We build spot-welding lines for car bodies and now buy our heavy robots outside. We want our own floor-mounted, six-axis robot arm, delivered with its dress pack (the welding supply lines along the arm) already fitted.

1. It carries a 165 kg welding gun, rated at the tool flange's face, and reaches 2,655 mm from the vertical axis to the wrist centre.
2. Top speeds from first axis to sixth: 130, 115, 125, 180, 180 and 260 degrees a second.
3. The first axis covers a full turn. The wrist bends 110° either way, and both its roll axes turn 180° either way.
4. It returns to a taught point within ±0.1 mm.
5. Guns bolt to an ISO 9409-1-125-6-M10 face.
6. The gun needs welding current (600 V, 150 A) with earth, signals, and four 3/8 inch hoses for water and air. No slack may hang in the gun's way as the wrist moves.
7. Our floor plates have eight M20 bolts at (±298, ±243) and (±243, ±298) mm from the vertical axis.
8. It runs from our present cabinet: six 400 V servo channels, three of 40 A peak and three of 20 A. The cabinet's two leads end in heavy-duty plugs of size 24B.
9. If the controller fails, solid stops must hold the first three axes against full drive torque.
10. The arm works in weld spatter, dust and splashes: IP54.
11. The hall crane allows 1,500 kg, dress pack included.
12. We need 1,200 a year. Price matters: a middle-market machine, not a premium one.
13. The maker is a foundry with a machine shop. It has no gear grinder, and its heavy mill is shorter than a long arm link; only a light gantry machine has the travel.

# The design

**What full reach costs at the shoulder**

I call the axes J1 to J6. J2 stands 312 mm ahead of J1 and 670 high, the lower arm is 1,075 long, and the wrist centre lies 1,280 ahead of J3 and 225 above it, so 1,300 away. With the lower arm leaning 76° forward, reach is 312 + 1,075 × sin 76° + 1,300 = 2,655 mm.

In that pose the gun is 2.56 m from J2 and puts 165 × 9.81 × 2.56 = 4.1 kN m on it. With the arm's own weight I estimate 9.8 kN m. This load decides most of the layout.

**Holding up the lower arm**

Without help, J2's motor would need 9,800 / (192.75 × 0.8) = 64 N m in that pose. The motor that suits a 40 A channel gives 30. A counterweight on a 0.6 m tail would weigh about a tonne, which breaks the crane limit. I use a spring balancer behind the shoulder.

Its can swings on trunnions, and its rod pulls on a pin 230 mm behind J2. Three nested springs of 22, 18 and 15 mm wire give about 65 N/mm. With the arm upright they pull 13.5 kN at dead centre. At full lean the stroke is 214 mm, the pull about 27 kN and the moment 6.2 kN m. The worst remainder comes between these poses, at an estimated 4.3 kN m. A reducer rated for 4.41 would leave only 0.11, so J2 has the same type as J3. With it the motor gives 4.6, which leaves 0.3.

**Bought reducers that are also the bearings**

Each joint turns on a bought cycloidal reducer, whose own bearing pair carries the link; only J5 has a second support, a ball bearing in the wrist's fork. The lower arm can therefore hang on one side of the shoulder without a second support. Pilots centre the reducers, rings of 12.9 bolts carry the torque by friction, and a dowel in a radial slot only sets the angle.

Rated torque is the motor's torque × ratio × 0.8, or the reducer's rating if that is less:

- J1: 30 × 160 × 0.8 = 3.8 kN m. It works against inertia alone. At its peak of 9.8 kN m it reaches full speed in about 0.7 s with the arm stretched out (estimate).
- J2: 30 × 192.75 × 0.8 = 4.6 kN m against 4.3.
- J3: 4.6 kN m. The gun takes 165 × 9.81 × 1.515 = 2.5, and the links an estimated 1.4.
- J4, J5, J6: 1,150 (rounded down), 1,000 and 600 N m. The gun at the flange asks 165 × 9.81 × 0.215 = 350 N m of J4 or J5.

**Keeping motors out of the wrist**

A wrist motor weighs 12.4 kg. Three of them at the wrist would add 37 × 9.81 × 1.28 = 465 N m to J3 and more to J2, which cannot take it. They sit on the back of the elbow housing instead and drive three concentric tubes through the forearm. This also keeps all wiring out of the wrist. The price is a train of bevel gears, and a controller that corrects J5 and J6 when J4 turns, and J6 when J5 does.

The J6 tube, 20 mm across and 946 long, would whirl near 3,000 rpm, but J6's top speed asks 3,700. A sintered bronze bush near its middle nearly halves the free length and lifts that limit above 10,000.

**Iron castings, and one aluminium forearm**

Ten pieces are sand-cast ductile iron. Cores give closed, ribbed shapes that a weldment would need many plates for. The lower arm is a hollow beam, 243 mm deep at its waist, with 14 mm walls. It is too long for the heavy mill, so the gantry machine circles its seats with end mills, and its holes are drilled, reamed and tapped in jigs.

The forearm is cast in A356. Iron would add 25 kg for each metre of its 142 / 114 mm tube. Near the root the gun and wrist bend it with about 2.6 kN m: 2.6 × 10⁶ / 164,000 = 16 MPa. J3's peak of 11.5 kN m could make that 70 at most, so fatigue has yet to be worked out. Hardened washers spread the root bolts' load on the aluminium.

**Gears without a grinder**

Spur gears are hobbed and bevel teeth milled straight, all in 16MnCr5. They are case-hardened and barrel-finished; only bores and seats are ground. Hardening moves the teeth, so each spur mesh has 0.1 module of backlash. At J1 that is 0.25 mm on a radius of 122.5, behind a ratio of 36: 0.25 / 122.5 / 36 × 2,655 = 0.15 mm of free movement at full reach. The gears will also be louder than ground ones, and wear sooner; their life is still to be calculated.

**Getting the lines through J1**

A coaxial J1 motor would block the middle. I set it 150 mm to the side; its 22-tooth pinion drives a 98-tooth gear on the input of a hollow reducer. A steel pipe of 100 bore passes the motor cables and the seven dress lines, and keeps them out of the grease. All are gripped in the base and again on the turret, 0.6 to 0.9 m on, so ±185° twists them by at most 310° a metre.

A harness climbs the lower arm to a junction box with keyed sockets, from which plugged leads reach the elbow's motors.

**A dress pack that takes up its own slack**

The seven lines form a bundle of 50 mm. The innermost drive tube has a bore of 10, so they cannot run inside the forearm. They go outside in an 84 mm conduit, held on the turret, lower arm and elbow. A second conduit makes a U-turn over the elbow and runs to the flange. Its collar slides 250 mm on two rods with ball bushes. Two springs of 0.25 N/mm draw it back with about 117 N at rest and 240 N at full stroke.

The conduit holders are gravity die-cast: eight to a robot make 9,600 pairs of halves a year, which pays for dies.

**Stopping past a full turn**

J1 travels 370°, so a fixed peg would stop it too early. A dog on the turret lays a lever over against one of two shoulders on the base, 44° to either side of its middle, and stops J1 at ±186.5°. Full torque puts 9,800 / 0.297 = 33 kN on the lever's nose. J2 and J3 meet polyurethane buffers on steel blocks, at 11,500 / 0.228 = 50 kN and 11,500 / 0.205 = 56 kN. A crash at full speed damages these stops, and they are then replaced.

**Assembly and service**

Build runs upward: base with pipe and panel; turret with J1's reducer; J2 and the lower arm; balancer; elbow; forearm with its tubes; wrist; dress pack. The balancer is closed under a press. Jack screws in its breather holes later take the springs' load off the crank pin. Each grease bath has a nipple and a relief outlet. Motor pinions slide on and are held by an end screw, so no press force passes through motor bearings. The encoder cells are changed with the cabinet on, which puts a person at the base of an arm that could still move. So each arm comes with a two-pole switch for both channels of the cabinet's stop chain, to be wired in before the first start. It is padlocked open during the change: the motors lose their power and the brakes close, but the encoders stay fed. The switch is supplied loose, and is not yet in the model or its list of pieces.

**Check against the brief**

1. Reach: met, 2,655 mm. Payload: not yet met. J2 has an estimated 0.3 kN m left, links that come out heavy (see 11) could use that up, and each 100 mm that the gun's centre lies ahead of the flange adds 162 N m. The pieces add up to 14% over budget, so the links must be weighed, and lightened if they use up the 0.3 kN m, and the payload tested. No such lightening is in the model yet.
2. Speeds: to be tested. They need 3,500 to 4,000 rpm, well above the speed at which the motors give rated torque. Their torque curves at 400 V must first cover each axis's load there, or windings or ratios must change.
3. First axis: met, 370°. Wrist: the bare axes give ±125° and ±360°; with the conduit fitted, to be tested.
4. Repeatability: to be tested. J1's backlash alone can use ±0.075 mm when the load reverses. The other axes' shares must be added, and J1's gears paired closer if that exceeds ±0.1.
5. Tool face: met, with six M10 on a 125 mm circle, rim 160 and bore 80.
6. Lines: all provided, but the weld cable's copper needs sizing for 150 A; behaviour of the slack, to be tested once the length that the wrist draws is checked against the collar's 250 mm.
7. Floor bolts: met, with 24 mm holes.
8. Cabinet: met, with peaks of 40 A and 17 A and two 24B sockets; the lockable switch for its stop chain comes with the arm.
9. Stops: drawn for full torque, but not shown to hold it. 33 kN, 16 mm above the lever, bends its unhardened 25 mm nose at about 344 MPa: it needs a harder pin, or proof of its yield strength. Then to be tested.
10. IP54: to be tested.
11. Mass: met. The budget is 1,130 kg; adding up the pieces gives nearer 1,290 of the crane's 1,500, so the first arm must be weighed.
12. Volume: the processes suit 1,200 a year; the gantry machine's hours are to be worked out. Price: not costed, which must be done before release.
13. Shop limits: met, with the gear noise and wear named above.

Two smaller weak spots remain. The needles under the bevel pinion tilt more at peak load than their rating allows (4.5 arcmin against 1.8), so their shaft must be stiffened or the bearing changed, and the wrist's bearing sleeve has only 0.1 mm of end play, so some may have to be faced to fit.

design.py (build123d, millimetres) builds the pieces and their assembly, and ends with product, the parts list, where each made piece names the folder of its shop programs. Its other words: bodies: what moves as one, the first standing still; joins: how the copies of a body hold; joints: a tree, each at 0 in the pose drawn; holds_by: the pair that keeps a setting, or hand, or load; stops: copies that meet at the end of a range; loops: pins that close a linkage; couples: gears, screws, belts and cables; followers: pushed along until they touch; springs: their two ends; cables: drawn only; order: each copy with the way it comes from, and how far; show: about six seconds of the product at work; stands: false if it is held, hung or bolted down; mounted: what a wall, door or bench holds; slack: loose by nature, but captive; pushed: stays until it is moved on; yearly: how many are made in a year; spec: the ratings, loads, sizes and flows of such a product; drives: what moves each axis; tools: tool points with their payload. Part 1 of 6:

FILE: design.py
"""Six-axis heavy robot, 165 kg at 2655 mm reach, with a spot-welding dress pack.

Every link is drawn about its own joint with X ahead, Y to the robot's left and Z up.
A casting is modelled as poured; its table of cuts then gives the finished piece.
"""
import math
from collections import defaultdict, namedtuple
from functools import cache

from build123d import *


UP, DOWN, LEFT, RIGHT, AHEAD, BACK = (0, 0, 1), (0, 0, -1), (0, 1, 0), (0, -1, 0), (1, 0, 0), (-1, 0, 0)

# ---------------------------------------------------------------- kinds of feature
# Outlines and profiles are lists of corners: (u, v), or (u, v, radius) where the corner is rounded.
Land = namedtuple("Land", "on d hole", defaults=[0])  # a round face, cut down to the plane
Pad = namedtuple("Pad", "on corners")  # a face of any outline, cut down to the plane
Seat = namedtuple("Seat", "on d depth hole cored lead", defaults=[0, False, 0])  # a bore; hole: what is open in its floor
Groove = namedtuple("Groove", "on d")  # for an O-ring in a joint face; d is its mean diameter
Track = namedtuple("Track", "on d width depth")  # a wide groove that a spring stands in; d is its mean diameter
Recess = namedtuple("Recess", "on d width")  # for a circlip in a bore; it stands on the plane
Slot = namedtuple("Slot", "on r")  # for the dowel beside a pilot; it lies along the plane's X, with its middle r from the axis
Spigot = namedtuple("Spigot", "on d height around")
Underside = namedtuple("Underside", "on d neck")  # the back of a flange, where screw heads bear
Holes = namedtuple("Holes", "on at d depth kind sink", defaults=["drilled", 0])  # through: drilled, screw, reamed through, tapped through; blind: blind, reamed, reamed blind, tapped
KeySeat = namedtuple("KeySeat", "z width length floor")
Round = namedtuple("Round", "outer inner", defaults=[()])  # steps of (diameter, z at which it ends), from z = 0
Gear = namedtuple("Gear", "module teeth start width blank keyway", defaults=[None])
Bevel = namedtuple("Bevel", "module teeth mate face front back hub bore keyway", defaults=[None])
Splines = namedtuple("Splines", "module teeth start width")
Undercut = namedtuple("Undercut", "d start width")  # a turned groove in a bore
Thread = namedtuple("Thread", "d pitch start end")
Socket = namedtuple("Socket", "body flange screws")
Cleat = namedtuple("Cleat", "on width height holes")  # holes: (across, up, d)
Strip = namedtuple("Strip", "t r width legs turns holes")  # r: inside the bends; holes: (leg, along, across, d)
Bearing = namedtuple("Bearing", "bore d width")
Spring = namedtuple("Spring", "d wire coils free hand", defaults=["right"])
Holder = namedtuple("Holder", "d bore width foot ears feet ball")
Motor = namedtuple("Motor", "flats length cap_d cap pilot pcd screw shaft_d shaft key washer")  # washer: on the shaft's end, where it carries a pinion
Reducer = namedtuple("Reducer", "d body carrier back flange front out case_bolts out_bolts input_d stub ratio hollow ways pilot", defaults=[0, 0, None])  # ways: the circle of two grease ways through the carrier; pilot: the input's bearing in it
Bolts = namedtuple("Bolts", "pcd count d length")


def facing(way, x=0, y=0, z=0):
    """The plane through a point that looks along one of the six ways."""
    return Plane((x, y, z), x_dir=LEFT if way[0] else AHEAD, z_dir=way)


def polar(r, angle, about=(0, 0), side=0):
    """The point r along a ray at that angle, and side to its left."""
    c, s = math.cos(math.radians(angle)), math.sin(math.radians(angle))
    return about[0] + r * c - side * s, about[1] + r * s + side * c


def along_ray(angle, corners, about=(0, 0)):
    """An outline given as (r, side) along a ray."""
    return [(*polar(r, angle, about, side), *rounded) for r, side, *rounded in corners]


def ring(pcd, count, about=(0, 0)):
    return [polar(pcd / 2, (k + 0.5) * 360 / count, about) for k in range(count)]


def box_corners(u0, u1, v0, v1, *radius):
    return [(u0, v0, *radius), (u1, v0, *radius), (u1, v1, *radius), (u0, v1, *radius)]


def grid(du, dv, about=(0, 0), *radius):
    return box_corners(about[0] - du / 2, about[0] + du / 2, about[1] - dv / 2, about[1] + dv / 2, *radius)


def reverse(on, offset=0):
    """The plane that lies so far along a plane's normal and looks back."""
    return Plane(on.origin + on.z_dir * offset, x_dir=on.x_dir, z_dir=-on.z_dir)


# ---------------------------------------------------------------- axes
J2_AHEAD, J2_HEIGHT, ARM_LENGTH, J4_RISE, FOREARM_LENGTH, FLANGE_AHEAD = 312, 670, 1075, 225, 1280, 215
J1_SWING, J2_FORWARD, J2_BACK, J3_DOWN, J3_UP, J4_ROLL, J5_BEND, J6_TURN = 185, 76, 60, 79, 233, 360, 125, 360
PAYLOAD_KG = 165

# ---------------------------------------------------------------- fits and standard parts
STOCK = 3  # on every machined face of a casting
DRAFT = 1.5
SLIP, TIGHT = 0.04, 0.02  # off a small pilot's diameter; on a pressed shaft's, and off the ground bore of a gear that is shrunk on
RACE_FIT, PILOT_PLAY = 0.01, 0.1  # a bearing ring's interference (m5, N7); off a large pilot's diameter
BACKLASH, SPLINE_PLAY, SHIM = 0.05, 0.03, 1  # off the teeth of each bevel gear, and of a splined shaft; the shim that sets a bevel gear
SPUR_BACKLASH = 0.05  # in modules, off each spur gear: 0.2 in a mesh of module 2 and 0.25 in J1's, of which the quench takes 0.15 and 0.18 at most
CLIP_PLAY, END_FLOAT = 0.05, 0.1  # a circlip's groove is so much wider than it; at each end of a shaft between two bearings
LEAD = 0.5  # chamfer on turned edges
PITCH = {3: 0.5, 4: 0.7, 5: 0.8, 6: 1, 8: 1.25, 10: 1.5, 12: 1.75, 16: 2, 20: 2.5, 24: 3}
CLEARANCE = {3: 3.4, 4: 4.5, 5: 5.5, 6: 6.6, 8: 9, 10: 11, 12: 13.5, 16: 17.5, 20: 22}  # ISO 273
HEAD = {3: 5.5, 4: 7, 5: 8.5, 6: 10, 8: 13, 10: 16, 12: 18, 16: 24, 20: 30}  # ISO 4762
HEX_KEY = {3: 2.5, 4: 3, 5: 4, 6: 5, 8: 6, 10: 8, 12: 10, 16: 14, 20: 17}
COUNTERBORE = {5: 10, 6: 11, 8: 14.5, 10: 18, 12: 20, 16: 26}
DOWEL_D, DOWEL_LENGTH, DOWEL_DEPTH, SHEAR_DOWEL = 8, 16, 9, 16
NEAR_PAIR, FAR_PAIR = 0.01, 0.03  # a piece that goes onto two dowels is reamed so much over size, by how far apart they stand
SLOT_WIDTH, SLOT_LENGTH = DOWEL_D + SLIP, 9  # where a pilot centres a joint, its dowel stands in a radial slot and only clocks it
O_RING, GROOVE_WIDTH, GROOVE_DEPTH, GASKET, GASKET_FITTED = 2, 3, 1.5, 1, 0.8
PORT = 8  # thread of the grease ports: each bath has a nipple, and an outlet with a relief plug
CLAMPING_HOLE = 9  # holds a casting on the machine's table
CLINCH_HOLE = 5.4  # for a self-clinching nut M4
GLAND, GLAND_PITCH = 20, 1.5  # EN 62444
KEY_6, KEY_4, LONG_KEY = (6, 16), (4, 16), (6, 32)  # seats for DIN 6885 keys: width, length
B608, B6000, B6001, B6004, B6007 = Bearing(8, 22, 7), Bearing(10, 26, 8), Bearing(12, 28, 8), Bearing(20, 42, 12), Bearing(35, 62, 14)
B6301, B6804, B6824, B6910, B16013 = Bearing(12, 37, 12), Bearing(20, 32, 7), Bearing(120, 150, 16), Bearing(50, 72, 12), Bearing(65, 100, 11)
B32906, CUP_START, CUP_RACE = Bearing(30, 47, 12), 3, (43.5, 40)  # taper rollers: the cup begins so far from the cone's back, and narrows between these diameters
NEEDLES, REAR_NEEDLES = Bearing(14, 18, 13), Bearing(12, 18, 12)
BUSH, PIPE_SEAL, TUBE_SEAL, FORK_SEAL = Bearing(40, 48, 40), Bearing(110, 130, 12), Bearing(50, 68, 8), Bearing(75, 100, 7)
BORE_CLIPS = {37: Bearing(32, 39, 1.5), 42: Bearing(36.5, 44.5, 1.75), 62: Bearing(54, 65, 2)}  # DIN 472, as they sit in their grooves
SHAFT_CLIP = Bearing(28.6, 35.5, 1.5)  # DIN 471, for a shaft of 30

# ---------------------------------------------------------------- motors and reducers
MAIN_MOTOR = Motor(174, 280, 90, 40, 114.3, 200, 12, 32, 90, (10, 19), Bearing(9, 37, 5))
WRIST_MOTOR = Motor(130, 200, 70, 36, 110, 145, 8, 24, 58, (8, 15), Bearing(9, 32, 5))
MOTOR_FLANGE, MOTOR_SEAL, SOCKET_D, SOCKET_HEIGHT, PLUG_LENGTH = 15, 122, 26, 10, 30
SHAFT_SHOULDER = 7  # from a motor's face; its pinion slides on over the key, and a screw in the shaft's end draws it against this shoulder
END_SCREW, END_THREAD = (8, 20), 19  # in a centre hole DIN 332 D M8; set with thread locker at 10 N m, against the motor's brake
END_GAP, WASHER_PLAY = 1, 0.5  # its washer bears on the pinion, clear of the shaft's end; round the washer, in its recess
# Each ring of bolts (12.9, with thread locker, as all screws here) carries five times the rated torque by friction.
J1_REDUCER = Reducer(440, 380, 340, 45, 28, 38, 50, Bolts(410, 16, 12, 35), Bolts(290, 12, 16, 45), 150, 55, 36, 116, ways=200, pilot=B6824)
J2_REDUCER = J3_REDUCER = Reducer(325, 274, 240, 22, 28, 55, 80, Bolts(300, 24, 12, 35), Bolts(190, 16, 16, 50), 48, 34, 192.75, ways=90)
J4_REDUCER = Reducer(222, 180, 156, 28, 24, 32, 48, Bolts(202, 16, 8, 30), Bolts(134, 16, 10, 50), 62, 34, 41, 40)
J5_REDUCER = Reducer(208, 170, 146, 24, 18, 26, 38, Bolts(190, 16, 8, 20), Bolts(116, 12, 12, 35), 26, 58, 41, ways=44, pilot=B6000)
J6_REDUCER = Reducer(184, 148, 126, 22, 18, 30, 40, Bolts(166, 12, 8, 20), Bolts(104, 12, 8, 20), 26, 38, 41, pilot=B6000)


def case_seat(name, reducer, on, hole):
    """The cuts that take a reducer's case."""
    bolts = reducer.case_bolts
    return {f"{name} reducer face": Land(on, reducer.d + 6, reducer.body - 10),
            f"{name} reducer pilot": Seat(on, reducer.body, reducer.back + 1, hole, True, 1),
            f"{name} case bolts": Holes(on, ring(bolts.pcd, bolts.count), bolts.d, bolts.length - reducer.flange + bolts.d + 4, "tapped"),
            f"{name} case dowel": Slot(on, bolts.pcd / 2)}


def carrier_seat(name, reducer, on, skirt, wall, sink, hole):
    """The cuts that take a reducer's carrier: its pilot is skirt deep, in a wall that the bolts pass."""
    bolts = reducer.out_bolts
    return {f"{name} carrier pilot": Seat(reverse(on, reducer.out - skirt), reducer.carrier, skirt, hole, True, 1),
            f"{name} carrier groove": Groove(reverse(on, reducer.out), bolts.pcd - 2 * bolts.d - 2),
            f"{name} carrier dowel": Slot(reverse(on, reducer.out), bolts.pcd / 2),
            f"{name} carrier bolts": Holes(on.offset(reducer.out + wall), ring(bolts.pcd, bolts.count), bolts.d, wall, "screw", sink)}


def motor_seat(name, motor, on, wall):
    return {f"{name} motor face": Land(on, motor.pcd + 38, motor.pilot - 12),
            f"{name} motor pilot": Seat(on, motor.pilot, wall, motor.pilot - 12, True, 1),
            f"{name} motor groove": Groove(on, MOTOR_SEAL),
            f"{name} motor bolts": Holes(on, ring(motor.pcd, 4), motor.screw, 1.5 * motor.screw, "tapped")}


def pinion_bore(motor, length):
    """A sliding fit on the motor's shaft, and the recess for the washer."""
    return (motor.shaft_d + SLIP, motor.shaft + END_GAP - SHAFT_SHOULDER), (motor.washer.d + WASHER_PLAY, length)


def cleat_screws(cleat):
    return [(0, side * (cleat.width / 2 - 9)) for side in (-1, 1)]


def cleat_threads(cleat):
    """Its screws' holes in the casting."""
    on = facing(tuple(cleat.on.z_dir), *cleat.on.origin)
    feet = [cleat.on.y_dir * v for _, v in cleat_screws(cleat)]
    return Holes(on, [(foot.X, foot.Y + foot.Z) for foot in feet], 6, 14, "tapped")


# ---------------------------------------------------------------- base
J1_FACE = facing(DOWN, z=275)
FOOT, FOOT_HEIGHT, FOOT_PAD, PAD_HEIGHT, FOOT_RELIEF = 640, 28, (215, 332), 34, 2
ANCHOR_D = 24  # for M20 floor bolts
ANCHORS = [(sx * a, sy * b) for sx in (1, -1) for sy in (1, -1) for a, b in ((298, 243), (243, 298))]
WINDOW_SILL, DECK_UNDER, DECK_TOP, RING_TOP, RING_R = 148, 200, 230, 272, 236
BASE_CONE = [(0, FOOT_RELIEF), (318, FOOT_RELIEF), (318, FOOT_HEIGHT), (312, FOOT_HEIGHT, 8), (RING_R, WINDOW_SILL), (0, WINDOW_SILL)]
BASE_HOLLOW = [(0, 0), (292, 0), (288, FOOT_HEIGHT), (214, WINDOW_SILL), (206, DECK_UNDER), (50, DECK_UNDER), (50, RING_TOP), (0, RING_TOP)]
BASE_RING = [(0, DECK_UNDER), (RING_R, DECK_UNDER, 5), (RING_R, RING_TOP, 2), (226, RING_TOP), (224, DECK_TOP, 4), (0, DECK_TOP)]
# A haunched wall carries the deck wherever the window is not.
BASE_WALL = [(224, 124), (RING_R, WINDOW_SILL - 8), (RING_R, DECK_UNDER + 8), (166, DECK_UNDER + 8), (166, DECK_UNDER - 6)]
WINDOW_ANGLE, WINDOW_STEPS = 30, [(0, 210), (90, 222)]  # from how far out, half its width: the second blunts its jambs
DRAIN_R, DRAIN_D = 200, 9  # empties the trough under the J1 reducer's lip seal
FOOT_LEDGE = box_corners(292, 318, -20, 130, 8), 10
BOX_FACE, PANEL_FACE, PILLAR_TOP = -322, -425, 208
RIGHT_PILLAR = [(-62, -195), (-62, BOX_FACE, 8), (128, BOX_FACE, 8), (128, -160)]
CONNECTOR_HOUSING = [(-110, 198), (-336, 205, 10), (-346, 312, 12), (PANEL_FACE - STOCK, 312, 3), (PANEL_FACE - STOCK, 68, 3), (-190, 78)]
BULKHEAD_X, ENTRY_AT, ENTRY_D = -222, (139, 92), 72  # shuts the connectors' room off from the hoses' way
BULKHEAD_T, ROOM_UNDERSIDE = 18, 12
BULKHEAD = [(BULKHEAD_X + BULKHEAD_T, 197, 4), (-290, 200), (-290, 75), (BULKHEAD_X + BULKHEAD_T, 79, 8)]  # with the room's floor and side wall, where it stands in the cone's hollow
CONNECTOR_ROOM = [(BULKHEAD_X, 183), (-350, 187, 20), (-359, 294, 8), (PANEL_FACE - 4, 294), (PANEL_FACE - 4, 86), (BULKHEAD_X, 95)]
ENTRY_PORCH = [(-100, 178), (BULKHEAD_X + BULKHEAD_T, 182, 8), (BULKHEAD_X + BULKHEAD_T, 96, 8), (-150, 98)]
ROOM_FLOOR, ROOM_HEIGHT = 24, 166
HOSE_WAY, HOSE_WAY_D, HOSE_ROOM = (33, 120), 76, (112, 104)
BUNDLE_D = 50  # the dress pack's seven lines; the feed cleat hangs under the roof of their way, and keeps J1's twist and pull out of the media box
FEED_CLEAT = Cleat(Plane((HOSE_WAY[0], -222, HOSE_WAY[1] + HOSE_ROOM[1] / 2), x_dir=LEFT, z_dir=DOWN), 90, 86, [(0, HOSE_ROOM[1] / 2, BUNDLE_D)])
PANEL = facing(BACK, PANEL_FACE, 190, 107)
PANEL_SIZE, PANEL_T, PANEL_MOUTH = (240, 198), 4, (208, ROOM_HEIGHT)
PANEL_SCREWS = [(u, v) for u in (-113, 0, 113) for v in (-92, 0, 92) if u or v]
BOX_SCREWS = grid(140, 130, HOSE_WAY)
PIPE_FLANGE, PIPE_FOOT, PIPE_BOLTS = 170, 215, ring(146, 4)
CABLE_PIPE = Round(((PIPE_FLANGE - 0.1, 9.5), (PIPE_SEAL.bore, 173)), ((100, 173),))
PIPE_TOP = PIPE_FOOT + CABLE_PIPE.outer[-1][1]
CABLE_PIPE_CUTS = {"flange screws": Holes(facing(UP, z=9.5), PIPE_BOLTS, 6, 9.5, "screw", 6.5)}
# J1's swing stopper: the turret's dog lays it over against a shoulder, and so stops 186.5 degrees from the middle either way.
# Its nose bears the drive's peak of 33 kN; a crash at speed bends it, and it is then changed.
STOPPER_ANGLE, STOPPER_RADIUS, STOPPER_SWING = 153, 358, 44
STOPPER_REACH, STOPPER_WIDTH, STOPPER_T, NOSE_D, NOSE_LENGTH, PIVOT_D, PIVOT_DEPTH = 95, 48, 36, 25, 50, 30, 34
STOPPER_AT = polar(STOPPER_RADIUS, STOPPER_ANGLE)
STOPPER_FACE = facing(UP, *STOPPER_AT, RING_TOP - STOPPER_T)
PEDESTAL = along_ray(STOPPER_ANGLE, [(228, -40), (352, -94, 8), (394, -54, 8), (394, 54, 8), (352, 94, 8), (228, 40)])
SHOULDERS = [along_ray(STOPPER_ANGLE + 180 + side * STOPPER_SWING, box_corners(16, 64, side * STOPPER_WIDTH / 2, side * (STOPPER_WIDTH / 2 + 34), 4), STOPPER_AT) for side in (-1, 1)]
STOPPER_CUTS = {"pivot bore": Seat(facing(UP, z=STOPPER_T), PIVOT_D, STOPPER_T + 1, 0, False, 1),
                "nose": Holes(facing(UP, z=STOPPER_T), [(-STOPPER_REACH, 0)], NOSE_D, NOSE_LENGTH / 2, "reamed")}
STOPPER_PIVOT = Round(((PIVOT_D - 2 + 3 * TIGHT, PIVOT_DEPTH - 1), (PIVOT_D - 3 * TIGHT, PIVOT_DEPTH + STOPPER_T - 0.5), (38, PIVOT_DEPTH + STOPPER_T + 3.5)))
BASE_CLAMPING = [(304, 150), (304, -150), (-118, 304), (-118, -304), (-304, -118), (118, 304)]
BASE_CUTS = {
    "clamping holes": Holes(facing(UP, z=FOOT_HEIGHT), BASE_CLAMPING, CLAMPING_HOLE, FOOT_HEIGHT),
    "anchor holes": Holes(facing(UP, z=PAD_HEIGHT), ANCHORS, ANCHOR_D, PAD_HEIGHT + STOCK),
    "drain": Holes(facing(UP, z=DECK_TOP), [polar(DRAIN_R, WINDOW_ANGLE)], DRAIN_D, DECK_TOP - DECK_UNDER),
    "earth screw": Holes(facing(BACK, BULKHEAD_X), [(ENTRY_AT[0], 150)], 4, 9, "tapped"),
    "stopper face": Land(STOPPER_FACE, STOPPER_WIDTH + 6),
    "stopper pivot": Seat(STOPPER_FACE, PIVOT_D - 2, PIVOT_DEPTH, 0, False, 0.5),
    "grease outlet": Holes(facing(DOWN, z=DECK_UNDER), ring(J1_REDUCER.ways, 2)[:1], PORT, 25, "tapped through"),
    "panel face": Pad(PANEL, grid(PANEL_SIZE[0] + 20, PANEL_SIZE[1] + 26)),
    "panel screws": Holes(PANEL, PANEL_SCREWS, 6, 12, "tapped"),
    "media box screws": Holes(facing(RIGHT, y=BOX_FACE), BOX_SCREWS, 12, 20, "tapped"),
    "feed cleat": cleat_threads(FEED_CLEAT),
    **{f"foot {k + 1}": Pad(facing(DOWN), grid(130, 130, at)) for k, at in enumerate(grid(sum(FOOT_PAD), sum(FOOT_PAD)))},
    **carrier_seat("J1", J1_REDUCER, J1_FACE, 5, 25, 1, 100),
    "pipe seat": Seat(reverse(J1_FACE, J1_REDUCER.out), PIPE_FLANGE, 10, 100, False, 1),
    "pipe screws": Holes(facing(UP, z=PIPE_FOOT), PIPE_BOLTS, 6, 9, "tapped"),
    "pipe groove": Groove(facing(UP, z=PIPE_FOOT), MOTOR_SEAL)}

# Connector panel: two heavy-duty sockets of size 24B with room for their levers, the battery case and its board.
SOCKET_24B, SOCKET_6B, BATTERY_CASE = Socket((35, 112), (44, 140), (32, 130)), Socket((35, 52), (44, 80), (32, 70)), Socket((62, 62), (72, 96), (56, 82))
SOCKET_BACK, SOCKET_FRONT = 15, 28
PANEL_SOCKETS, BATTERY_AT, BATTERY_DEPTH = [(-78, -14), (-14, -14)], (62, -22), 42
PANEL_UNITS = [*((SOCKET_24B, at) for at in PANEL_SOCKETS), (BATTERY_CASE, BATTERY_AT)]
BOARD_SIZE, BOARD_T, BOARD_HOLES, BOARD_AT, BOARD_RISE = (110, 36), 1.6, (100, 26), (4, 60), 4
BOARD_PLUGS, EARTH_AT, EARTH_TAG = (40, -10), (95, 52), (1, 12, 10)  # a tag: thickness, to its barrel, the barrel's height
PANEL_THREADS = [at for unit, centre in PANEL_UNITS for at in grid(*unit.screws, centre)]
PANEL_CUTS = {
    "socket screws": Holes(facing(UP, z=PANEL_T), [*PANEL_THREADS, EARTH_AT], 4, PANEL_T, "tapped through"),
    "stand-offs": Holes(facing(UP, z=PANEL_T), grid(*BOARD_HOLES, BOARD_AT), 4.2, PANEL_T)}

MEDIA_BOX_MIDDLE, MEDIA_BOX_FLOOR = -38, 17
BOX_EARTH, LID_EARTH = (2, 190, 70), (0, 30, -36)  # leg, along, across; on bare metal
MEDIA_BOX_LIP_HOLES = [(leg, along, across, CLINCH_HOLE) for leg, along in ((0, 7), (4, 11)) for across in (-120, 120)]
MEDIA_BOX = Strip(3, 3, 318, (18, 172, 243, 172, 18), (90, 90, 90, 90), (
    *MEDIA_BOX_LIP_HOLES, (*BOX_EARTH, CLEARANCE[6]), (2, HOSE_WAY[1] - MEDIA_BOX_FLOOR, MEDIA_BOX_MIDDLE - HOSE_WAY[0], HOSE_WAY_D),
    *((2, z - MEDIA_BOX_FLOOR, MEDIA_BOX_MIDDLE - x, CLEARANCE[12]) for x, z in BOX_SCREWS)))
# On the lid's rear leg, lying level, with the water lowest
SUPPLIES = {"Weld inlet": (SOCKET_24B, (98, -78)), "Bus socket": (SOCKET_6B, (98, 0)), "Hose coupling": (SOCKET_24B, (98, 78))}
SUPPLY_WINDOWS = [grid(unit.body[1] + 1, unit.body[0] + 1, at, 2) for unit, at in SUPPLIES.values()]
MEDIA_LID_SOCKET_HOLES = [(0, *at, CLINCH_HOLE) for unit, centre in SUPPLIES.values() for at in grid(*unit.screws[::-1], centre)]
MEDIA_LID = Strip(2, 2, 255, (181.5, MEDIA_BOX.width, 181.5), (90, 90), (
    *MEDIA_LID_SOCKET_HOLES, (*LID_EARTH, CLEARANCE[6]), *((1, *at, CLEARANCE[4]) for at in grid(240, 221, (MEDIA_BOX.width / 2, 0)))))
MEDIA_SEAL = MEDIA_BOX._replace(width=MEDIA_LID.r + 0.4, legs=MEDIA_BOX.legs[1:4], turns=(90, 90), holes=())  # on the box's two rims

# ---------------------------------------------------------------- stops
# A buffer takes the drive's peak of about 50 kN at 30 MPa, and some 250 J; a crash at speed crushes it, and dowel and screws then bear 190 kN.
STOP_BLOCK, STOP_SCREWS = (76, 50, 36), [(-24, 0), (24, 0)]
BUFFER, BUFFER_PLATE, BUFFER_RISE, BUFFER_SCREWS = (72, 31, 25), 4, 20, [(-14, 0), (14, 0)]
J2_STOP, J3_STOP = (228, 160), (205, -90)  # on the lower arm: radius from the joint, angle above ahead
OVERRUN = 1.5  # from the controller's limit to the buffer
STOP_BLOCK_OUTLINE = grid(*STOP_BLOCK[:2], (0, 0), 5)
STOP_BLOCK_CUTS = {
    "screws": Holes(facing(UP, z=STOP_BLOCK[2]), STOP_SCREWS, 12, STOP_BLOCK[2], "screw", 13),
    "dowel": Holes(facing(DOWN), [(0, 0)], SHEAR_DOWEL, SHEAR_DOWEL + 1, "reamed"),
    "left buffer": Holes(facing(LEFT, 0, STOP_BLOCK[1] / 2, BUFFER_RISE), BUFFER_SCREWS, 6, 10, "tapped"),
    "right buffer": Holes(facing(RIGHT, 0, -STOP_BLOCK[1] / 2, BUFFER_RISE), BUFFER_SCREWS, 6, 10, "tapped")}
STOP_SIDE = STOP_BLOCK[1] / 2 + BUFFER[2]

# ---------------------------------------------------------------- turret
J2_AT = (J2_AHEAD, J2_HEIGHT)
J2_FACE, J2_MOTOR_FACE = facing(LEFT, J2_AHEAD, 40, J2_HEIGHT), facing(RIGHT, J2_AHEAD, -20, J2_HEIGHT)
J1_MOTOR_FACE = facing(UP, 0, -150, 425)
TURRET_DISC = [(0, 275 - STOCK), (222, 275 - STOCK), (222, 275), (RING_R, 275), (RING_R - 1, 345, 10), (162, 345, 8), (154, 374, 8), (86, 374, 3), (82, 386, 4), (0, 386)]
GEAR_ROOF, GEAR_BEARING_TOP = 355, 367  # the centre gear runs on two 6824, here and in the reducer's carrier: 2.8 kN at peak, of their 28 kN static rating
PIPE_SEAL_Z = GEAR_BEARING_TOP + 2
J1_GEAR_ROOM = [(0, 270), (187, 270), (186, 312), (208, 314, 6), (208, 329, 6), (134, 329), (132, GEAR_ROOF, 4), (58, GEAR_ROOF), (58, 390), (0, 390)]
SHOULDER_HUB = [(0, STOCK), (185, STOCK), (183, -85, 10), (146, -85, 4), (142, -60 - STOCK, 6), (0, -60 - STOCK)]
COLUMN, COLUMN_SIDES = [(104, 296), (130, 620), (300, 620), (300, 362, 30), (228, 296)], (-92, 32)
COLUMN_ROOM, COLUMN_WALL = [(131, 362, 12), (146, 545, 8), (278, 470, 12), (278, 378, 20), (258, 362, 12)], 20  # a closed box, for J1's torque
CORE_HOLE = (236, 420), 50
COLUMN_RIBS = [(130, [(-88, 340), (-88, 560), (-184, 340)]), (182, [(-88, 340), (-88, 520), (-122, 340)])], 18
FRONT_BOSS = box_corners(285, 318, -52, -4, 6), 345, 70
J1_DOG = along_ray(STOPPER_ANGLE - 180, box_corners(226, 308, -20, 20, 5)), RING_TOP + 4, 56
HORN_SIDES, LUG_SIDES, LUG_ANGLE = (-28, 66), (-28, 58), -37
J2_HORNS = [along_ray(J2_STOP[1] + turn, [(r, math.copysign(STOP_SIDE + side, turn), *rounded) for r, side, *rounded in ((160, 0), (256, 0, 5), (240, 42, 8), (116, 62))], J2_AT)
            for turn in (-J2_FORWARD - OVERRUN, J2_BACK + OVERRUN)]
LIFTING_LUG = along_ray(LUG_ANGLE, [(165, 34), (236, 22, 6), (236, -22, 6), (165, -34)], J2_AT)
TRUNNION_AT, BALANCER_Y = (-355, 632), 193
POST_FACE, BRACKET_FACE, POST_T = 37, 349, 44
POST = [(-125, 310), (-165, 520, 200), (-335, 710, 50), (-430, 635, 50), (-305, 470, 120), (-305, 310)]
POST_RIB = [(-120, 320), (-120, 352), (0, 560), (0, 320)], -262, 22
SHELF, SHELF_LEVELS = [(50, 100), (50, 338, 8), (-325, 338, 8), (-325, -135, 30), (-150, -135)], (300, 350)
SHELF_POCKET = [(28, 250, 12), (28, 306, 12), (-305, 306, 12), (-305, -113, 12), (-248, -113, 12), (-248, 100, 60), (-100, 250, 60)]
BRACKET_BOLTS = [(x, 325) for x in (15, -85, -190, -290)]
BRACKET_DOWELS = [(x, 325) for x in (-35, -240)]  # they take the balancer's pull
TURRET_CLAMPING = [(0, 275), (-120, 275), (-290, -80)], [CORE_HOLE[0]], [(-230, 430), (-280, 570)]
# Every line is gripped where it enters the base and again on the turret, 0.6 to 0.9 m on, and hangs free between: 310 degrees of twist a metre at most.
HARNESS_D, POWER_D, WRIST_POWER_D, ENCODER_D = 26, 12, 9, 7
HARNESS_IN_ENTRY, HARNESS_IN_PIPE = (12, -10), (20, 22)
TURRET_LEADS = {("J1", 0): ((-17, 14), (-6, -38)), ("J1", 1): ((2, 22), (-22, -35)),  # power and encoder: places in the entry seal and in the pipe
                ("J2", 0): ((-20, -6), (13, -36)), ("J2", 1): ((17, 17), (28, -30))}
LEAD_D = POWER_D, ENCODER_D
CLEAT_T, CLEAT_GRIP = 24, 38
LEAD_CLEAT = Cleat(Plane((0, -60, 408), x_dir=UP, z_dir=LEFT), 100, CLEAT_GRIP, [(x, y + 60, LEAD_D[which]) for (_, which), (_, (x, y)) in TURRET_LEADS.items()])
HARNESS_CLEAT = Cleat(Plane((50, 122, 374), x_dir=(3, 10, 0), z_dir=UP), 64, 96, [(0, 76, HARNESS_D)])
MEDIA_CLEAT = Cleat(Plane((-275, 234, SHELF_LEVELS[1]), x_dir=(-20, 9, 0), z_dir=UP), 90, 66, [(0, 32, BUNDLE_D)])
CLEATS = {"Lead cleat": LEAD_CLEAT, "Harness cleat": HARNESS_CLEAT, "Media cleat": MEDIA_CLEAT}
TURRET_CUTS = {
    "clamping holes, shelf": Holes(facing(UP, z=SHELF_LEVELS[1]), TURRET_CLAMPING[0], CLAMPING_HOLE, 24),
    "clamping holes, column": Holes(facing(LEFT, y=COLUMN_SIDES[1]), TURRET_CLAMPING[1], CLAMPING_HOLE, 26),
    "clamping holes, post": Holes(facing(LEFT, y=POST_FACE - 3), TURRET_CLAMPING[2], CLAMPING_HOLE, POST_T - 3),
    "lug hole": Holes(facing(LEFT, y=LUG_SIDES[1]), [polar(214, LUG_ANGLE, J2_AT)], CLAMPING_HOLE, LUG_SIDES[1] - LUG_SIDES[0]),
    "J1 grease inlet": Holes(facing(UP, z=374), [(-100, 0)], PORT, 19, "tapped through"),
    "J2 grease inlet": Holes(J2_MOTOR_FACE, [(106, 0)], PORT, 37, "tapped through"),
    **{name.lower(): cleat_threads(cleat) for name, cleat in CLEATS.items()},
    **case_seat("J1", J1_REDUCER, J1_FACE, 372),
    "gear bearing": Seat(facing(DOWN, z=GEAR_ROOF), B6824.d + TIGHT, GEAR_BEARING_TOP + END_FLOAT - GEAR_ROOF, 116, False, 1),
    "bearing relief": Seat(facing(DOWN, z=GEAR_BEARING_TOP), 142, PIPE_SEAL_Z - GEAR_BEARING_TOP, 116),
    "pipe seal": Seat(facing(DOWN, z=PIPE_SEAL_Z), PIPE_SEAL.d, PIPE_SEAL.width, 116, False, 1),
    **motor_seat("J1", MAIN_MOTOR, J1_MOTOR_FACE, 8),
    **case_seat("J2", J2_REDUCER, J2_FACE, 102),
    "J2 reducer face": Land(J2_FACE, 2 * SHOULDER_HUB[1][0] + 6, J2_REDUCER.body - 10),  # the whole hub, which is wider than the reducer
    "post face": Land(facing(LEFT, TRUNNION_AT[0], POST_FACE, TRUNNION_AT[1]), 84),
    "trunnion bore": Seat(facing(LEFT, TRUNNION_AT[0], POST_FACE, TRUNNION_AT[1]), BUSH.d, POST_T + 4, 0, False, 1),
    "bracket face": Pad(facing(LEFT, y=BRACKET_FACE), box_corners(-325, 50, 295, 355)),
    "bracket dowels": Holes(facing(LEFT, y=BRACKET_FACE), BRACKET_DOWELS, SHEAR_DOWEL, SHEAR_DOWEL + 1, "reamed"),
    "bracket bolts": Holes(facing(LEFT, y=BRACKET_FACE), BRACKET_BOLTS, 16, 27, "tapped"),
    **motor_seat("J2", MAIN_MOTOR, J2_MOTOR_FACE, 41)}

J1_PINION = Gear(2.5, 22, 66, 26, Round(((48, 66), (60, 92)), pinion_bore(MAIN_MOTOR, 92)), (10, 19.3))
CENTRE_GEAR = Gear(2.5, 98, 0, 24, Round(((250, 24), (128, 25), (B6824.bore + RACE_FIT, 41)), ((J1_REDUCER.input_d + SLIP, 4), (112, 41))))
CENTRE_GEAR_CUTS = {
    "screws": Holes(facing(UP, z=CENTRE_GEAR.blank.outer[1][1]), ring(133, 8), 6, 21, "screw", 8),
    "grease holes": Holes(facing(UP, z=CENTRE_GEAR.width), ring(190, 4), CLAMPING_HOLE, CENTRE_GEAR.width)}

# ---------------------------------------------------------------- balancer; its X runs from the trunnions to the crank pin
CRANK = 230
BALANCER_SPAN = math.dist(TRUNNION_AT, J2_AT) - CRANK
BALANCER_SLOPE = math.degrees(math.atan2(J2_HEIGHT - TRUNNION_AT[1], J2_AHEAD - TRUNNION_AT[0]))
CRANK_AT = polar(-CRANK, BALANCER_SLOPE)
BRACKET = [(52, 280, 8), (52, 410, 25), (-140, 410, 70), (-330, 716, 50), (-432, 638, 50), (-332, 440, 100), (-332, 296, 10), (-40, 296, 8), (-16, 280, 8)]
BRACKET_CLAMPING = [(-40, 380), (-270, 400), (-290, 540)]
TAIL_SCREWS, BRACKET_PAD = [(-300, 458), (-255, 458)], 3
BRACKET_CUTS = {
    "clamping holes": Holes(facing(LEFT, y=POST_T), BRACKET_CLAMPING, CLAMPING_HOLE, POST_T),
    "foot": Pad(facing(RIGHT), box_corners(-325, 50, 295, 355)),
    "post face": Land(facing(RIGHT, TRUNNION_AT[0], 0, TRUNNION_AT[1]), 84),
    "trunnion bore": Seat(facing(RIGHT, TRUNNION_AT[0], 0, TRUNNION_AT[1]), BUSH.d, POST_T + 1, 0, False, 1),
    "bolts": Holes(facing(LEFT, y=POST_T), BRACKET_BOLTS, 16, POST_T, "screw", 17),
    "dowels": Holes(facing(RIGHT), BRACKET_DOWELS, SHEAR_DOWEL + FAR_PAIR, SHEAR_DOWEL + 1, "reamed"),
    "holder plate screws": Holes(facing(LEFT, y=POST_T), TAIL_SCREWS, 8, 18, "tapped")}
CAN_FRONT, CAN_BOSS, CAN_BOLTS = 295, 153, ring(280, 12)
TRUNNION_FACES = {"left": facing(LEFT, y=CAN_BOSS), "right": facing(RIGHT, y=-CAN_BOSS)}
TRUNNION_PILOT, TRUNNION_DEPTH = 56, 20  # 13.5 kN on each gives 125 MPa in the seat and 45 MPa in the journal
CAN = [(40, -215), (62, -215), (64, -208), (146, -196, 26), (148, 262, 4), (153, 266), (153, CAN_FRONT + STOCK), (128, CAN_FRONT + STOCK), (128, -180, 12), (40, -192)]
CAN_CUTS = {
    "breathers": Holes(facing(BACK, CAN[0][1]), ring(104, 6), 10, 28, "tapped through"),  # jack screws in them take the springs' load off the crank pin
    "cover face": Land(facing(AHEAD, CAN_FRONT), 312, 250),
    "cover pilot": Seat(facing(AHEAD, CAN_FRONT), 260, 8, 256, False, 1),
    "cover bolts": Holes(facing(AHEAD, CAN_FRONT), CAN_BOLTS, 10, 22, "tapped"),
    **{f"{side} trunnion face": Land(on, 100) for side, on in TRUNNION_FACES.items()},
    **{f"{side} trunnion seat": Seat(on, TRUNNION_PILOT, TRUNNION_DEPTH + 0.5, 0, False, 1) for side, on in TRUNNION_FACES.items()}}
# The springs give 65 N/mm: 13.5 kN with the arm upright, 27 kN and 6.2 kN m at full lean, at 710 to 785 MPa and 25 short of solid.
# They are of alloy spring steel (51CrV4), shot-peened and preset, with ground ends; their hands alternate.
SPRING_LENGTH, SPRING_SEAT = 453, 4
OUTER_SPRING, MIDDLE_SPRING, INNER_SPRING = Spring(246, 22, 7.25, 650), Spring(194, 18, 9.75, 690, "left"), Spring(150, 15, 12.25, 640)


def spring_seats(on, **springs):
    return {f"{name} spring seat": Track(on, spring.d - spring.wire, spring.wire + 1, SPRING_SEAT) for name, spring in springs.items()}


COVER_T, GUIDE_LENGTH = 22, 62
CAN_COVER = [(0, -6), (18, -6, 6), (20, -GUIDE_LENGTH), (47, -GUIDE_LENGTH, 4), (50, -6, 4), (133, -6), (134, -STOCK), (153, -STOCK), (152, COVER_T, 4), (0, COVER_T)]
CAN_COVER_CUTS = {
    "pilot": Spigot(facing(DOWN), 260 - PILOT_PLAY, 6, 312),
    **spring_seats(facing(DOWN, z=-6), outer=OUTER_SPRING, middle=MIDDLE_SPRING, inner=INNER_SPRING),
    "guide bore": Seat(facing(UP, z=COVER_T), BUSH.d, COVER_T + GUIDE_LENGTH + 0.5, 0, False, 1),
    "clamping holes": Holes(facing(UP, z=COVER_T), [(67, 0), (-67, 0)], 8, COVER_T + 6, "tapped through"),  # shut by screws
    "bolts": Holes(facing(UP, z=COVER_T), CAN_BOLTS, 10, COVER_T, "screw", 6)}
PISTON_T, ROD_SEAT = 18, 13
PISTON = Round(((248, PISTON_T - SPRING_SEAT), (OUTER_SPRING.d - 2 * OUTER_SPRING.wire - 1, PISTON_T)), ((CLEARANCE[20], ROD_SEAT), (BUSH.bore, PISTON_T)))
PISTON_CUTS = {**spring_seats(facing(UP, z=PISTON_T), middle=MIDDLE_SPRING, inner=INNER_SPRING),
               "air holes": Holes(facing(UP, z=PISTON_T), ring(80, 2), CLAMPING_HOLE, PISTON_T)}
PISTON_X = CAN_FRONT - 6 + 2 * SPRING_SEAT - SPRING_LENGTH - PISTON_T
ROD_D, ROD_LENGTH, ROD_THREAD = BUSH.bore - 0.06, 530, 40
EYE_D, EYE_WIDTH, EYE_SHANK = 76, 42, 44
EYE_REACH = BALANCER_SPAN - ROD_LENGTH - PISTON_X - ROD_SEAT
ROD_CUTS = {"piston end": Holes(facing(DOWN), [(0, 0)], 20, ROD_THREAD, "tapped"), "eye end": Holes(facing(UP, z=ROD_LENGTH), [(0, 0)], 20, ROD_THREAD, "tapped")}
EYE_CUTS = {"bush bore": Seat(facing(UP, z=EYE_WIDTH / 2), BUSH.d, EYE_WIDTH + 1, 0, False, 1), "stud": Holes(facing(BACK, -EYE_REACH), [(0, 0)], 20, 30, "tapped")}
TRUNNION_PIN = Round(((TRUNNION_PILOT + 4 * TIGHT, TRUNNION_DEPTH), (64, TRUNNION_DEPTH + 2.5), (ROD_D, TRUNNION_DEPTH + 47)))
EAR_T, EAR_GAP, EAR_R = 22, EYE_WIDTH + 6, 42  # the eye floats between the cast ears
CRANK_PIN = Round(((36 + 3 * TIGHT, EAR_T), (ROD_D, EAR_T + EAR_GAP), (42 + 3 * TIGHT, 2 * EAR_T + EAR_GAP), (52, 2 * EAR_T + EAR_GAP + 6)))

# ---------------------------------------------------------------- lower arm; its origin is on J2
J3_SEAT = 168
J2_ON_ARM, J3_ON_ARM = facing(LEFT, y=J2_FACE.origin.Y), facing(LEFT, 0, J3_SEAT, ARM_LENGTH)
ARM_PARTING, ARM_WALL, ARM_OUTSIDE, HEAD_OUTSIDE, HUB_INSIDE, HEAD_INSIDE = 212, 14, 335, 338, 70, 199
ARM_ROWS = [  # height, back, front, right side, left side
    (-25, -170, 172, 74, 226), (75, -160, 188, 74, 258), (175, -116, 193, 74, 312), (275, -68, 195, 75, 334),
    (375, -50, 196, 80, 335), (475, -46, 197, 102, 335), (575, -47, 197, 140, 335), (675, -52, 197, 172, 335),
    (775, -68, 196, 192, 335), (875, -98, 193, 201, 335), (975, -136, 182, 203, 335), (1075, -152, 152, 203, 335)]
HOLLOW_ROWS = [(105, -148, 190, 74, 274), *ARM_ROWS[2:11], (1020, -146, 170, 203, 335)]
ARM_HUB = [(0, HUB_INSIDE - STOCK), (183, HUB_INSIDE - STOCK), (186, ARM_PARTING), (185, 232, 6), (0, 232)]
ARM_HEAD = [(0, HEAD_INSIDE - STOCK), (162, HEAD_INSIDE - STOCK), (163, ARM_PARTING), (159, HEAD_OUTSIDE, 10), (0, HEAD_OUTSIDE)]
HUB_DISH = [(0, 140), (70, 140, 4), (76, 148), (142, 148, 10), (168, 234), (212, 340), (0, 340)]
HUB_SOCKET = [(0, 60), (138, 60), (137, 95), (117, 95), (116, 117), (72, 117), (68, 124), (0, 124)]
HEAD_DISH = [(0, 268), (70, 268, 4), (76, 276), (112, 276, 3), (114, 345), (0, 345)]
HEAD_SOCKET = [(0, 190), (138, 190), (137, 223), (117, 223), (116, 245), (72, 245), (68, 252), (0, 252)]
EAR = [polar(-160, BALANCER_SLOPE, side=70), (*polar(-CRANK - EAR_R, BALANCER_SLOPE, side=34), 38), (*polar(-CRANK - EAR_R, BALANCER_SLOPE, side=-34), 38), polar(-160, BALANCER_SLOPE, side=-70)]
EAR_OUTSIDE = BALANCER_Y + EAR_GAP / 2 + EAR_T
ARM_WINDOWS, WINDOW_D, WINDOW_COVER_D, WINDOW_SCREWS = [facing(RIGHT, 60, 72, 335), facing(RIGHT, 68, 170, 740)], 70, 108, ring(92, 4)
HARNESS_HOLE = 38
HARNESS_BOOT = Bearing(HARNESS_D, HARNESS_HOLE + 1.5, 70)
HARNESS_IN, HARNESS_OUT = ((70, 368, 345), (100, 290, 500)), ((66, 292, 660), (76, 368, 800))  # straight ways through the outer wall
STANDOFF_X, STANDOFF_PITCH, CLAMP_HEIGHTS, STANDOFF_FACE = 165, 108, (282, 834), 337
STANDOFFS = [(STANDOFF_X, z + side * STANDOFF_PITCH / 2) for z in CLAMP_HEIGHTS for side in (-1, 1)]
ARM_PORTS = [(45, 0), (-45, 0)]
HEAD_COVER_D, HEAD_COVER_SCREWS, COVER_SHEET = 262, ring(244, 6), 3
STOP_LUG = [(*polar(r, J2_STOP[1], side=side), *rounded) for r, side, *rounded in ((160, 66), (268, 34, 16), (268, -34, 16), (160, -66))]
J2_STOP_FACE = facing(RIGHT, polar(*J2_STOP)[0], HUB_INSIDE, polar(*J2_STOP)[1])
J3_STOP_FACE = facing(RIGHT, 0, HEAD_INSIDE, ARM_LENGTH - J3_STOP[0])

ARM_CUTS = {
    "J2 grease outlets": Holes(facing(LEFT, y=140), ARM_PORTS, PORT, 16, "tapped through"),
    "J3 grease outlets": Holes(facing(LEFT, 0, 268, ARM_LENGTH), ARM_PORTS, PORT, 16, "tapped through"),
    "hub rim": Land(facing(RIGHT, y=HUB_INSIDE), 376, 270),
    "J2 case room": Seat(facing(RIGHT, y=HUB_INSIDE), 282, 28, 232, True),
    **carrier_seat("J2", J2_REDUCER, J2_ON_ARM, 22, 28, 1, 136),
    "head rim": Land(facing(RIGHT, 0, HEAD_INSIDE, ARM_LENGTH), 332, 270),
    "J3 case room": Seat(facing(RIGHT, 0, HEAD_INSIDE, ARM_LENGTH), 282, 27, 232, True),
    **carrier_seat("J3", J3_REDUCER, J3_ON_ARM, 22, 28, 1, 136),
    "J2 stop pad": Land(J2_STOP_FACE, 170),
    "J2 stop screws": Holes(J2_STOP_FACE, [polar(u, J2_STOP[1]) for u, _ in STOP_SCREWS], 12, 21, "tapped"),
    "J2 stop dowel": Holes(J2_STOP_FACE, [(0, 0)], SHEAR_DOWEL, SHEAR_DOWEL + 1, "reamed"),
    "J3 stop pad": Land(J3_STOP_FACE, 104),
    "J3 stop screws": Holes(J3_STOP_FACE, [polar(u, J3_STOP[1]) for u, _ in STOP_SCREWS], 12, 21, "tapped"),
    "J3 stop dowel": Holes(J3_STOP_FACE, [(0, 0)], SHEAR_DOWEL, SHEAR_DOWEL + 1, "reamed"),
    "lower window screws": Holes(ARM_WINDOWS[0], WINDOW_SCREWS, 6, 11, "tapped"),
    "upper window screws": Holes(ARM_WINDOWS[1], WINDOW_SCREWS, 6, 11, "tapped"),
    "cover seat": Seat(facing(LEFT, 0, HEAD_OUTSIDE, ARM_LENGTH), HEAD_COVER_D + 2, 5, 220),
    "cover screws": Holes(facing(LEFT, 0, HEAD_OUTSIDE - 5, ARM_LENGTH), HEAD_COVER_SCREWS, 6, 11, "tapped"),
    "stand-off screws": Holes(facing(LEFT, y=STANDOFF_FACE), STANDOFFS, 10, 18, "tapped"),
    "outer ear": Seat(facing(LEFT, CRANK_AT[0], EAR_OUTSIDE, CRANK_AT[1]), 42, EAR_T + 1, 0, False, 1),
    "inner ear": Seat(facing(LEFT, CRANK_AT[0], EAR_OUTSIDE - EAR_T - EAR_GAP, CRANK_AT[1]), 36, EAR_T + 1)}
ARM_CUTS.update({name: holes._replace(kind="reamed blind") for name, holes in ARM_CUTS.items() if name.endswith("stop dowel")})  # in a jig, down to the drill's point

# ---------------------------------------------------------------- elbow housing; its origin is on J3
J3_FACE, J3_MOTOR_FACE = facing(LEFT, y=J3_SEAT), facing(RIGHT, y=120)
GEARBOX_BACK, GEARBOX_FRONT, GEARBOX_TOP, GEARBOX_WALL = 138, 250, 370, 20
GEARBOX = [(-152, 90, 20), (132, 90, 20), (138, GEARBOX_TOP - 3, 30), (-144, GEARBOX_TOP - 3, 30)]
GEAR_CENTRES, MOTOR_ANGLES = 100, {"J4": 48, "J5": 132, "J6": 218}
WRIST_MOTOR_FACES = {axis: facing(BACK, GEARBOX_BACK, *polar(GEAR_CENTRES, angle, (0, J4_RISE))) for axis, angle in MOTOR_ANGLES.items()}
ELBOW_HUB = [(0, STOCK), (162, STOCK), (160, -68, 8), (124, -68, 3), (122, -48 - STOCK), (0, -48 - STOCK)]
ELBOW_WEB, WEB_SIDES = [(-40, 140), (130, 210, 30), (246, 210, 10), (246, 48, 30), (110, -110), (135, 0), (95, 95)], (104, 150)
APRON = [(247, 100), (247, 45, 60), (134, -93, 6), (118, -83, 6), (231, 51, 44), (231, 100)]
APRON_RIB, APRON_RIBS = [(236, 36), (232, 6, 10), (142, -103, 6), (126, -88)], (30, 85)
JUNCTION_FACE, JUNCTION_LEFT = -95, -12
JUNCTION = [(160, 86, 6), (322, 86, 8), (322, 0, 8), (240, -82, 8), (160, -82, 8)]
JUNCTION_ROOM = [(175, 71, 14), (307, 71, 14), (307, 6, 8), (234, -67, 8), (175, -67, 14)]
JUNCTION_SCREWS = [(169, 77), (313, 77), (276, -35), (169, -73)]
JUNCTION_INLET, INLET_D, JUNCTION_FLOOR = (282, 48), 34, 10
SOCKET_ROWS = {"J4": 52, "J5": 20, "J6": -12, "J3": -44}
POWER_OUTLETS, ENCODER_OUTLETS = ({axis: (x, z) for axis, z in SOCKET_ROWS.items()} for x in (196, 228))
SIGNAL_OUTLETS, JUNCTION_COVER_T, OUTLET_HEIGHT, OUTLET_BACK = [(282, 52), (282, 12)], 6, 12, 14
JUNCTION_COVER_CUTS = {
    "sockets": Holes(facing(UP, z=JUNCTION_COVER_T), [*POWER_OUTLETS.values(), *ENCODER_OUTLETS.values(), *SIGNAL_OUTLETS], GLAND, JUNCTION_COVER_T, "tapped through")}
HORN_ANGLE = J3_STOP[1] + (360 + J3_DOWN - J3_UP) / 2
HORN_SPREAD = (360 - J3_DOWN - J3_UP) / 2 - OVERRUN
J3_HORN = [polar(r, HORN_ANGLE + side * HORN_SPREAD, side=-side * STOP_SIDE) for r, side in ((166, -1), (236, -1), (236, 1), (166, 1))]
FOREARM_FACE, FOREARM_PILOT, FOREARM_BOLTS = facing(AHEAD, GEARBOX_FRONT, 0, J4_RISE), 170, ring(226, 10)
FOREARM_DOWEL_R, FOREARM_DOWEL_ANGLE = 113, 36
TOP_PAD_X, TOP_PAD_Z = 189, GEARBOX_TOP + 6
TOP_PAD_SCREWS = grid(67, 90, (TOP_PAD_X, 0))
EYE_BOSSES, EYE_BOSS_D, EYE_BOSS_TOP = [(TOP_PAD_X + side * 33, 90) for side in (-1, 1)], 26, 418  # beside the pad, for lifting eyes
ELBOW_CUTS = {
    "clamping holes": Holes(facing(LEFT, y=WEB_SIDES[1]), [(66, 168), (120, 178)], CLAMPING_HOLE, WEB_SIDES[1] - WEB_SIDES[0]),
    **case_seat("J3", J3_REDUCER, J3_FACE, 102),
    **motor_seat("J3", MAIN_MOTOR, J3_MOTOR_FACE, 29),
    "J3 grease inlet": Holes(J3_MOTOR_FACE, [(0, -106)], PORT, 25, "tapped through"),
    "junction face": Pad(facing(RIGHT, y=JUNCTION_FACE), box_corners(150, 332, -108, 88)),
    "junction screws": Holes(facing(RIGHT, y=JUNCTION_FACE), JUNCTION_SCREWS, 5, 10, "tapped"),
    "forearm face": Land(FOREARM_FACE, 262, 160),
    "forearm pilot": Seat(FOREARM_FACE, FOREARM_PILOT, GEARBOX_WALL + 3, 160, True, 1),
    "forearm groove": Groove(FOREARM_FACE, FOREARM_PILOT + 12),
    "forearm dowel": Holes(FOREARM_FACE, [polar(FOREARM_DOWEL_R, FOREARM_DOWEL_ANGLE)], DOWEL_D, DOWEL_DEPTH, "reamed"),
    "forearm bolts": Holes(FOREARM_FACE, FOREARM_BOLTS, 12, 19, "tapped"),
    "J6 shaft bearing": Seat(facing(AHEAD, GEARBOX_BACK + GEARBOX_WALL, 0, J4_RISE), B6804.d - RACE_FIT, B6804.width, 0, False, 0.5),
    "J6 shaft relief": Seat(facing(AHEAD, GEARBOX_BACK + GEARBOX_WALL - B6804.width, 0, J4_RISE), 28, 2),
    **{name: cut for axis, on in WRIST_MOTOR_FACES.items() for name, cut in motor_seat(axis, WRIST_MOTOR, on, GEARBOX_WALL + 1).items()},
    "top pad": Pad(facing(UP, z=TOP_PAD_Z), grid(112, 124, (TOP_PAD_X, 0))),
    "top pad screws": Holes(facing(UP, z=TOP_PAD_Z), TOP_PAD_SCREWS, 10, 15, "tapped"),
    "lifting eyes": Holes(facing(UP, z=EYE_BOSS_TOP), EYE_BOSSES, 10, 18, "tapped"),
    **{f"gear room {port}": Holes(facing(BACK, GEARBOX_BACK + 2), [at], PORT, GEARBOX_WALL - 2, "tapped through") for port, at in (("inlet", (28, 156)), ("outlet", (66, 194)))}}

# ---------------------------------------------------------------- forearm and its shafts; X is measured from J3
J4_FACE, ROOT_FLANGE, ROOT_FLANGE_D, ROOT_END = facing(AHEAD, 1000), 24, 250, 242
ROOT_HEADS = GEARBOX_FRONT + ROOT_FLANGE
ROOT_WASHER = Bearing(13, 24, 5)  # spreads a bolt's 55 kN to 180 MPa on the aluminium
# The retainer clamps the 6910's outer ring against its shoulder; the ring's seat (P7) stays tight in the aluminium up to 60 C.
RETAINER, RETAINER_SCREWS, WARM_FIT = Bearing(67, 112, 4), ring(92, 4), 0.03
SEAL_FACE, FOREARM_PORT_X = 944, 957  # a wall with a lip seal shuts the J4 reducer's bath
FOREARM_PORTS = {"inlet": facing(DOWN, FOREARM_PORT_X, 0, -112), "outlet": facing(UP, FOREARM_PORT_X, 0, 112)}
FOREARM = [(29, ROOT_END - STOCK), (88, ROOT_END - STOCK), (88, GEARBOX_FRONT - STOCK), (125, GEARBOX_FRONT - STOCK), (125, ROOT_HEADS + STOCK), (81, ROOT_HEADS + 1.5 * STOCK, 8),
           (80, 335, 4), (71, 342, 6), (70, 895, 30), (88, 950, 12), (111, 962, 6), (111, 1000 + STOCK), (86, 1000 + STOCK), (86, 974), (74, 970),
           (68, SEAL_FACE, 4), (27, SEAL_FACE), (27, SEAL_FACE - 14), (57, SEAL_FACE - 20, 10), (57, 290, 12), (29, 272)]
FOREARM_PADS, FOREARM_PAD_TOP = [422.5 + 170 * k for k in range(3)], 78
LUG_ANGLES, LUG_FACE, LUG_T = (36, 144, 216, 324), 987, 12  # cast-on lugs hold it on the table, and are milled off last
FOREARM_CUTS = {
    "clamping holes": Holes(facing(AHEAD, LUG_FACE + LUG_T), [polar(134, angle) for angle in LUG_ANGLES], CLAMPING_HOLE, LUG_T),
    "front rim": Spigot(facing(AHEAD, LUG_FACE - 1), J4_REDUCER.d - 1, LUG_T + 2, 288),
    "root clamping holes": Holes(facing(BACK, GEARBOX_FRONT), [polar(118, angle) for angle in (0, 72, 108, 180, 252, 288)], 6, ROOT_FLANGE, "screw"),
    "root end": Land(facing(BACK, ROOT_END), 180, 56),
    "root pilot": Spigot(facing(BACK, GEARBOX_FRONT), FOREARM_PILOT - PILOT_PLAY, GEARBOX_FRONT - ROOT_END, ROOT_FLANGE_D + 4),
    "J4 tube way": Seat(facing(BACK, ROOT_END), 66, 36, 56),
    "J4 tube bearing": Seat(facing(BACK, ROOT_END), B6910.d - WARM_FIT, B6910.width, 66, False, 0.5),
    "retainer screws": Holes(facing(BACK, ROOT_END), RETAINER_SCREWS, 6, 14, "tapped"),
    "bolt heads": Underside(facing(AHEAD, ROOT_HEADS), ROOT_FLANGE_D + 4, 200),
    "root dowel": Slot(facing(BACK, GEARBOX_FRONT).rotated((FOREARM_DOWEL_ANGLE, 0, 0)), FOREARM_DOWEL_R),
    "root bolts": Holes(facing(AHEAD, ROOT_HEADS), FOREARM_BOLTS, 12, ROOT_FLANGE, "screw"),
    **case_seat("J4", J4_REDUCER, J4_FACE, 146),
    "seal way": Seat(facing(AHEAD, SEAL_FACE), 60, 17, 52),
    "seal seat": Seat(facing(AHEAD, SEAL_FACE), TUBE_SEAL.d, TUBE_SEAL.width + 1, 60, False, 1),
    **{f"grease {port}": Holes(on, [(0, 0)], PORT, 9, "tapped") for port, on in FOREARM_PORTS.items()},
    **{f"{port} way": Holes(on, [(0, 0)], 6, 44) for port, on in FOREARM_PORTS.items()},
    "equipment holes": Holes(facing(UP, z=FOREARM_PAD_TOP), [(x, y) for x in FOREARM_PADS for y in (-22.5, 22.5)], 10, 15, "tapped")}

# Wrist drive train
J4_PINION = Gear(2, 25, 53, 20, Round(((40, 53), (54, 73)), pinion_bore(WRIST_MOTOR, 73)), (8, 15.3))  # it ends 5 short of the gear room's cored wall
J5_PINION = Gear(2, 40, 37, 14, Round(((40, 37), (84, 51), (40, 54)), pinion_bore(WRIST_MOTOR, 54)), (8, 15.3))
J6_PINION = Gear(2, 50, 17, 14, Round(((40, 17), (104, 31), (40, 54)), pinion_bore(WRIST_MOTOR, 54)), (8, 15.3))
# The keyways of the J4 and J6 wheels cut right through the noses that bear on the inner rings.
J4_WHEEL = Gear(2, 75, 0, 20, Round(((154, 20), (78, 30), (64, 42), (55, 44)), ((B6007.d - RACE_FIT, 20), (56, 22), (50 - TIGHT, 44))), (6, 27.8))
J5_WHEEL = Gear(2, 60, 0, 14, Round(((124, 14), (46, 20), (43, 22)), ((35 - TIGHT, 22),)), (6, 20.3))
J6_WHEEL = Gear(2, 50, 4, 14, Round(((24, 4), (104, 18), (34, 20)), ((20 - TIGHT, 20),)), (6, 12.8))
J4_WHEEL_X, J5_WHEEL_X, J6_WHEEL_X = 198, 182, 158
J4_TUBE_X, J5_TUBE_X, J6_TUBE_X = 221, 181, 151
J5_BEARING_X = J5_WHEEL_X + J5_WHEEL.blank.outer[-1][1]


def clip_undercut(d, end):
    """The groove for a circlip in a turned bore; the bearing begins at its end."""
    width = BORE_CLIPS[d].width + CLIP_PLAY
    return Undercut(BORE_CLIPS[d].d, end - width, width)


# The J4 and J5 tubes are located both ways: each inner ring lies between its wheel and a sharp-edged support ring on the tube's shoulder, and the 6007's
# outer ring between a shoulder and a circlip.
SUPPORT_RINGS = {"J4": Bearing(50.05, 57, 2), "J5": Bearing(35.05, 41, 1.5)}
J4_WHEEL_GROOVE = clip_undercut(B6007.d, J5_BEARING_X - J4_WHEEL_X)
# The splines at the J5 and J6 tubes' front ends are broached right through short sleeves, which are pressed onto the tubes and laser-welded all round.
J5_SLEEVE = Round(((39, 54),), ((35 - TIGHT, 20), (30, 28), (25, 54)))
J6_SLEEVE = Round(((23.5, 38),), ((20 - TIGHT, 16), (13, 20), (10, 38)))
J4_TUBE = Round(((50 + RACE_FIT, ROOT_END + B6910.width + SUPPORT_RINGS["J4"].width - J4_TUBE_X), (51, 705), (50 + RACE_FIT, 785)), ((39, 785),))
J5_TUBE = Round(((35 + RACE_FIT, J5_BEARING_X + B6007.width + SUPPORT_RINGS["J5"].width - J5_TUBE_X), (36, 927), (35 + RACE_FIT, 947)), ((25, 947),))
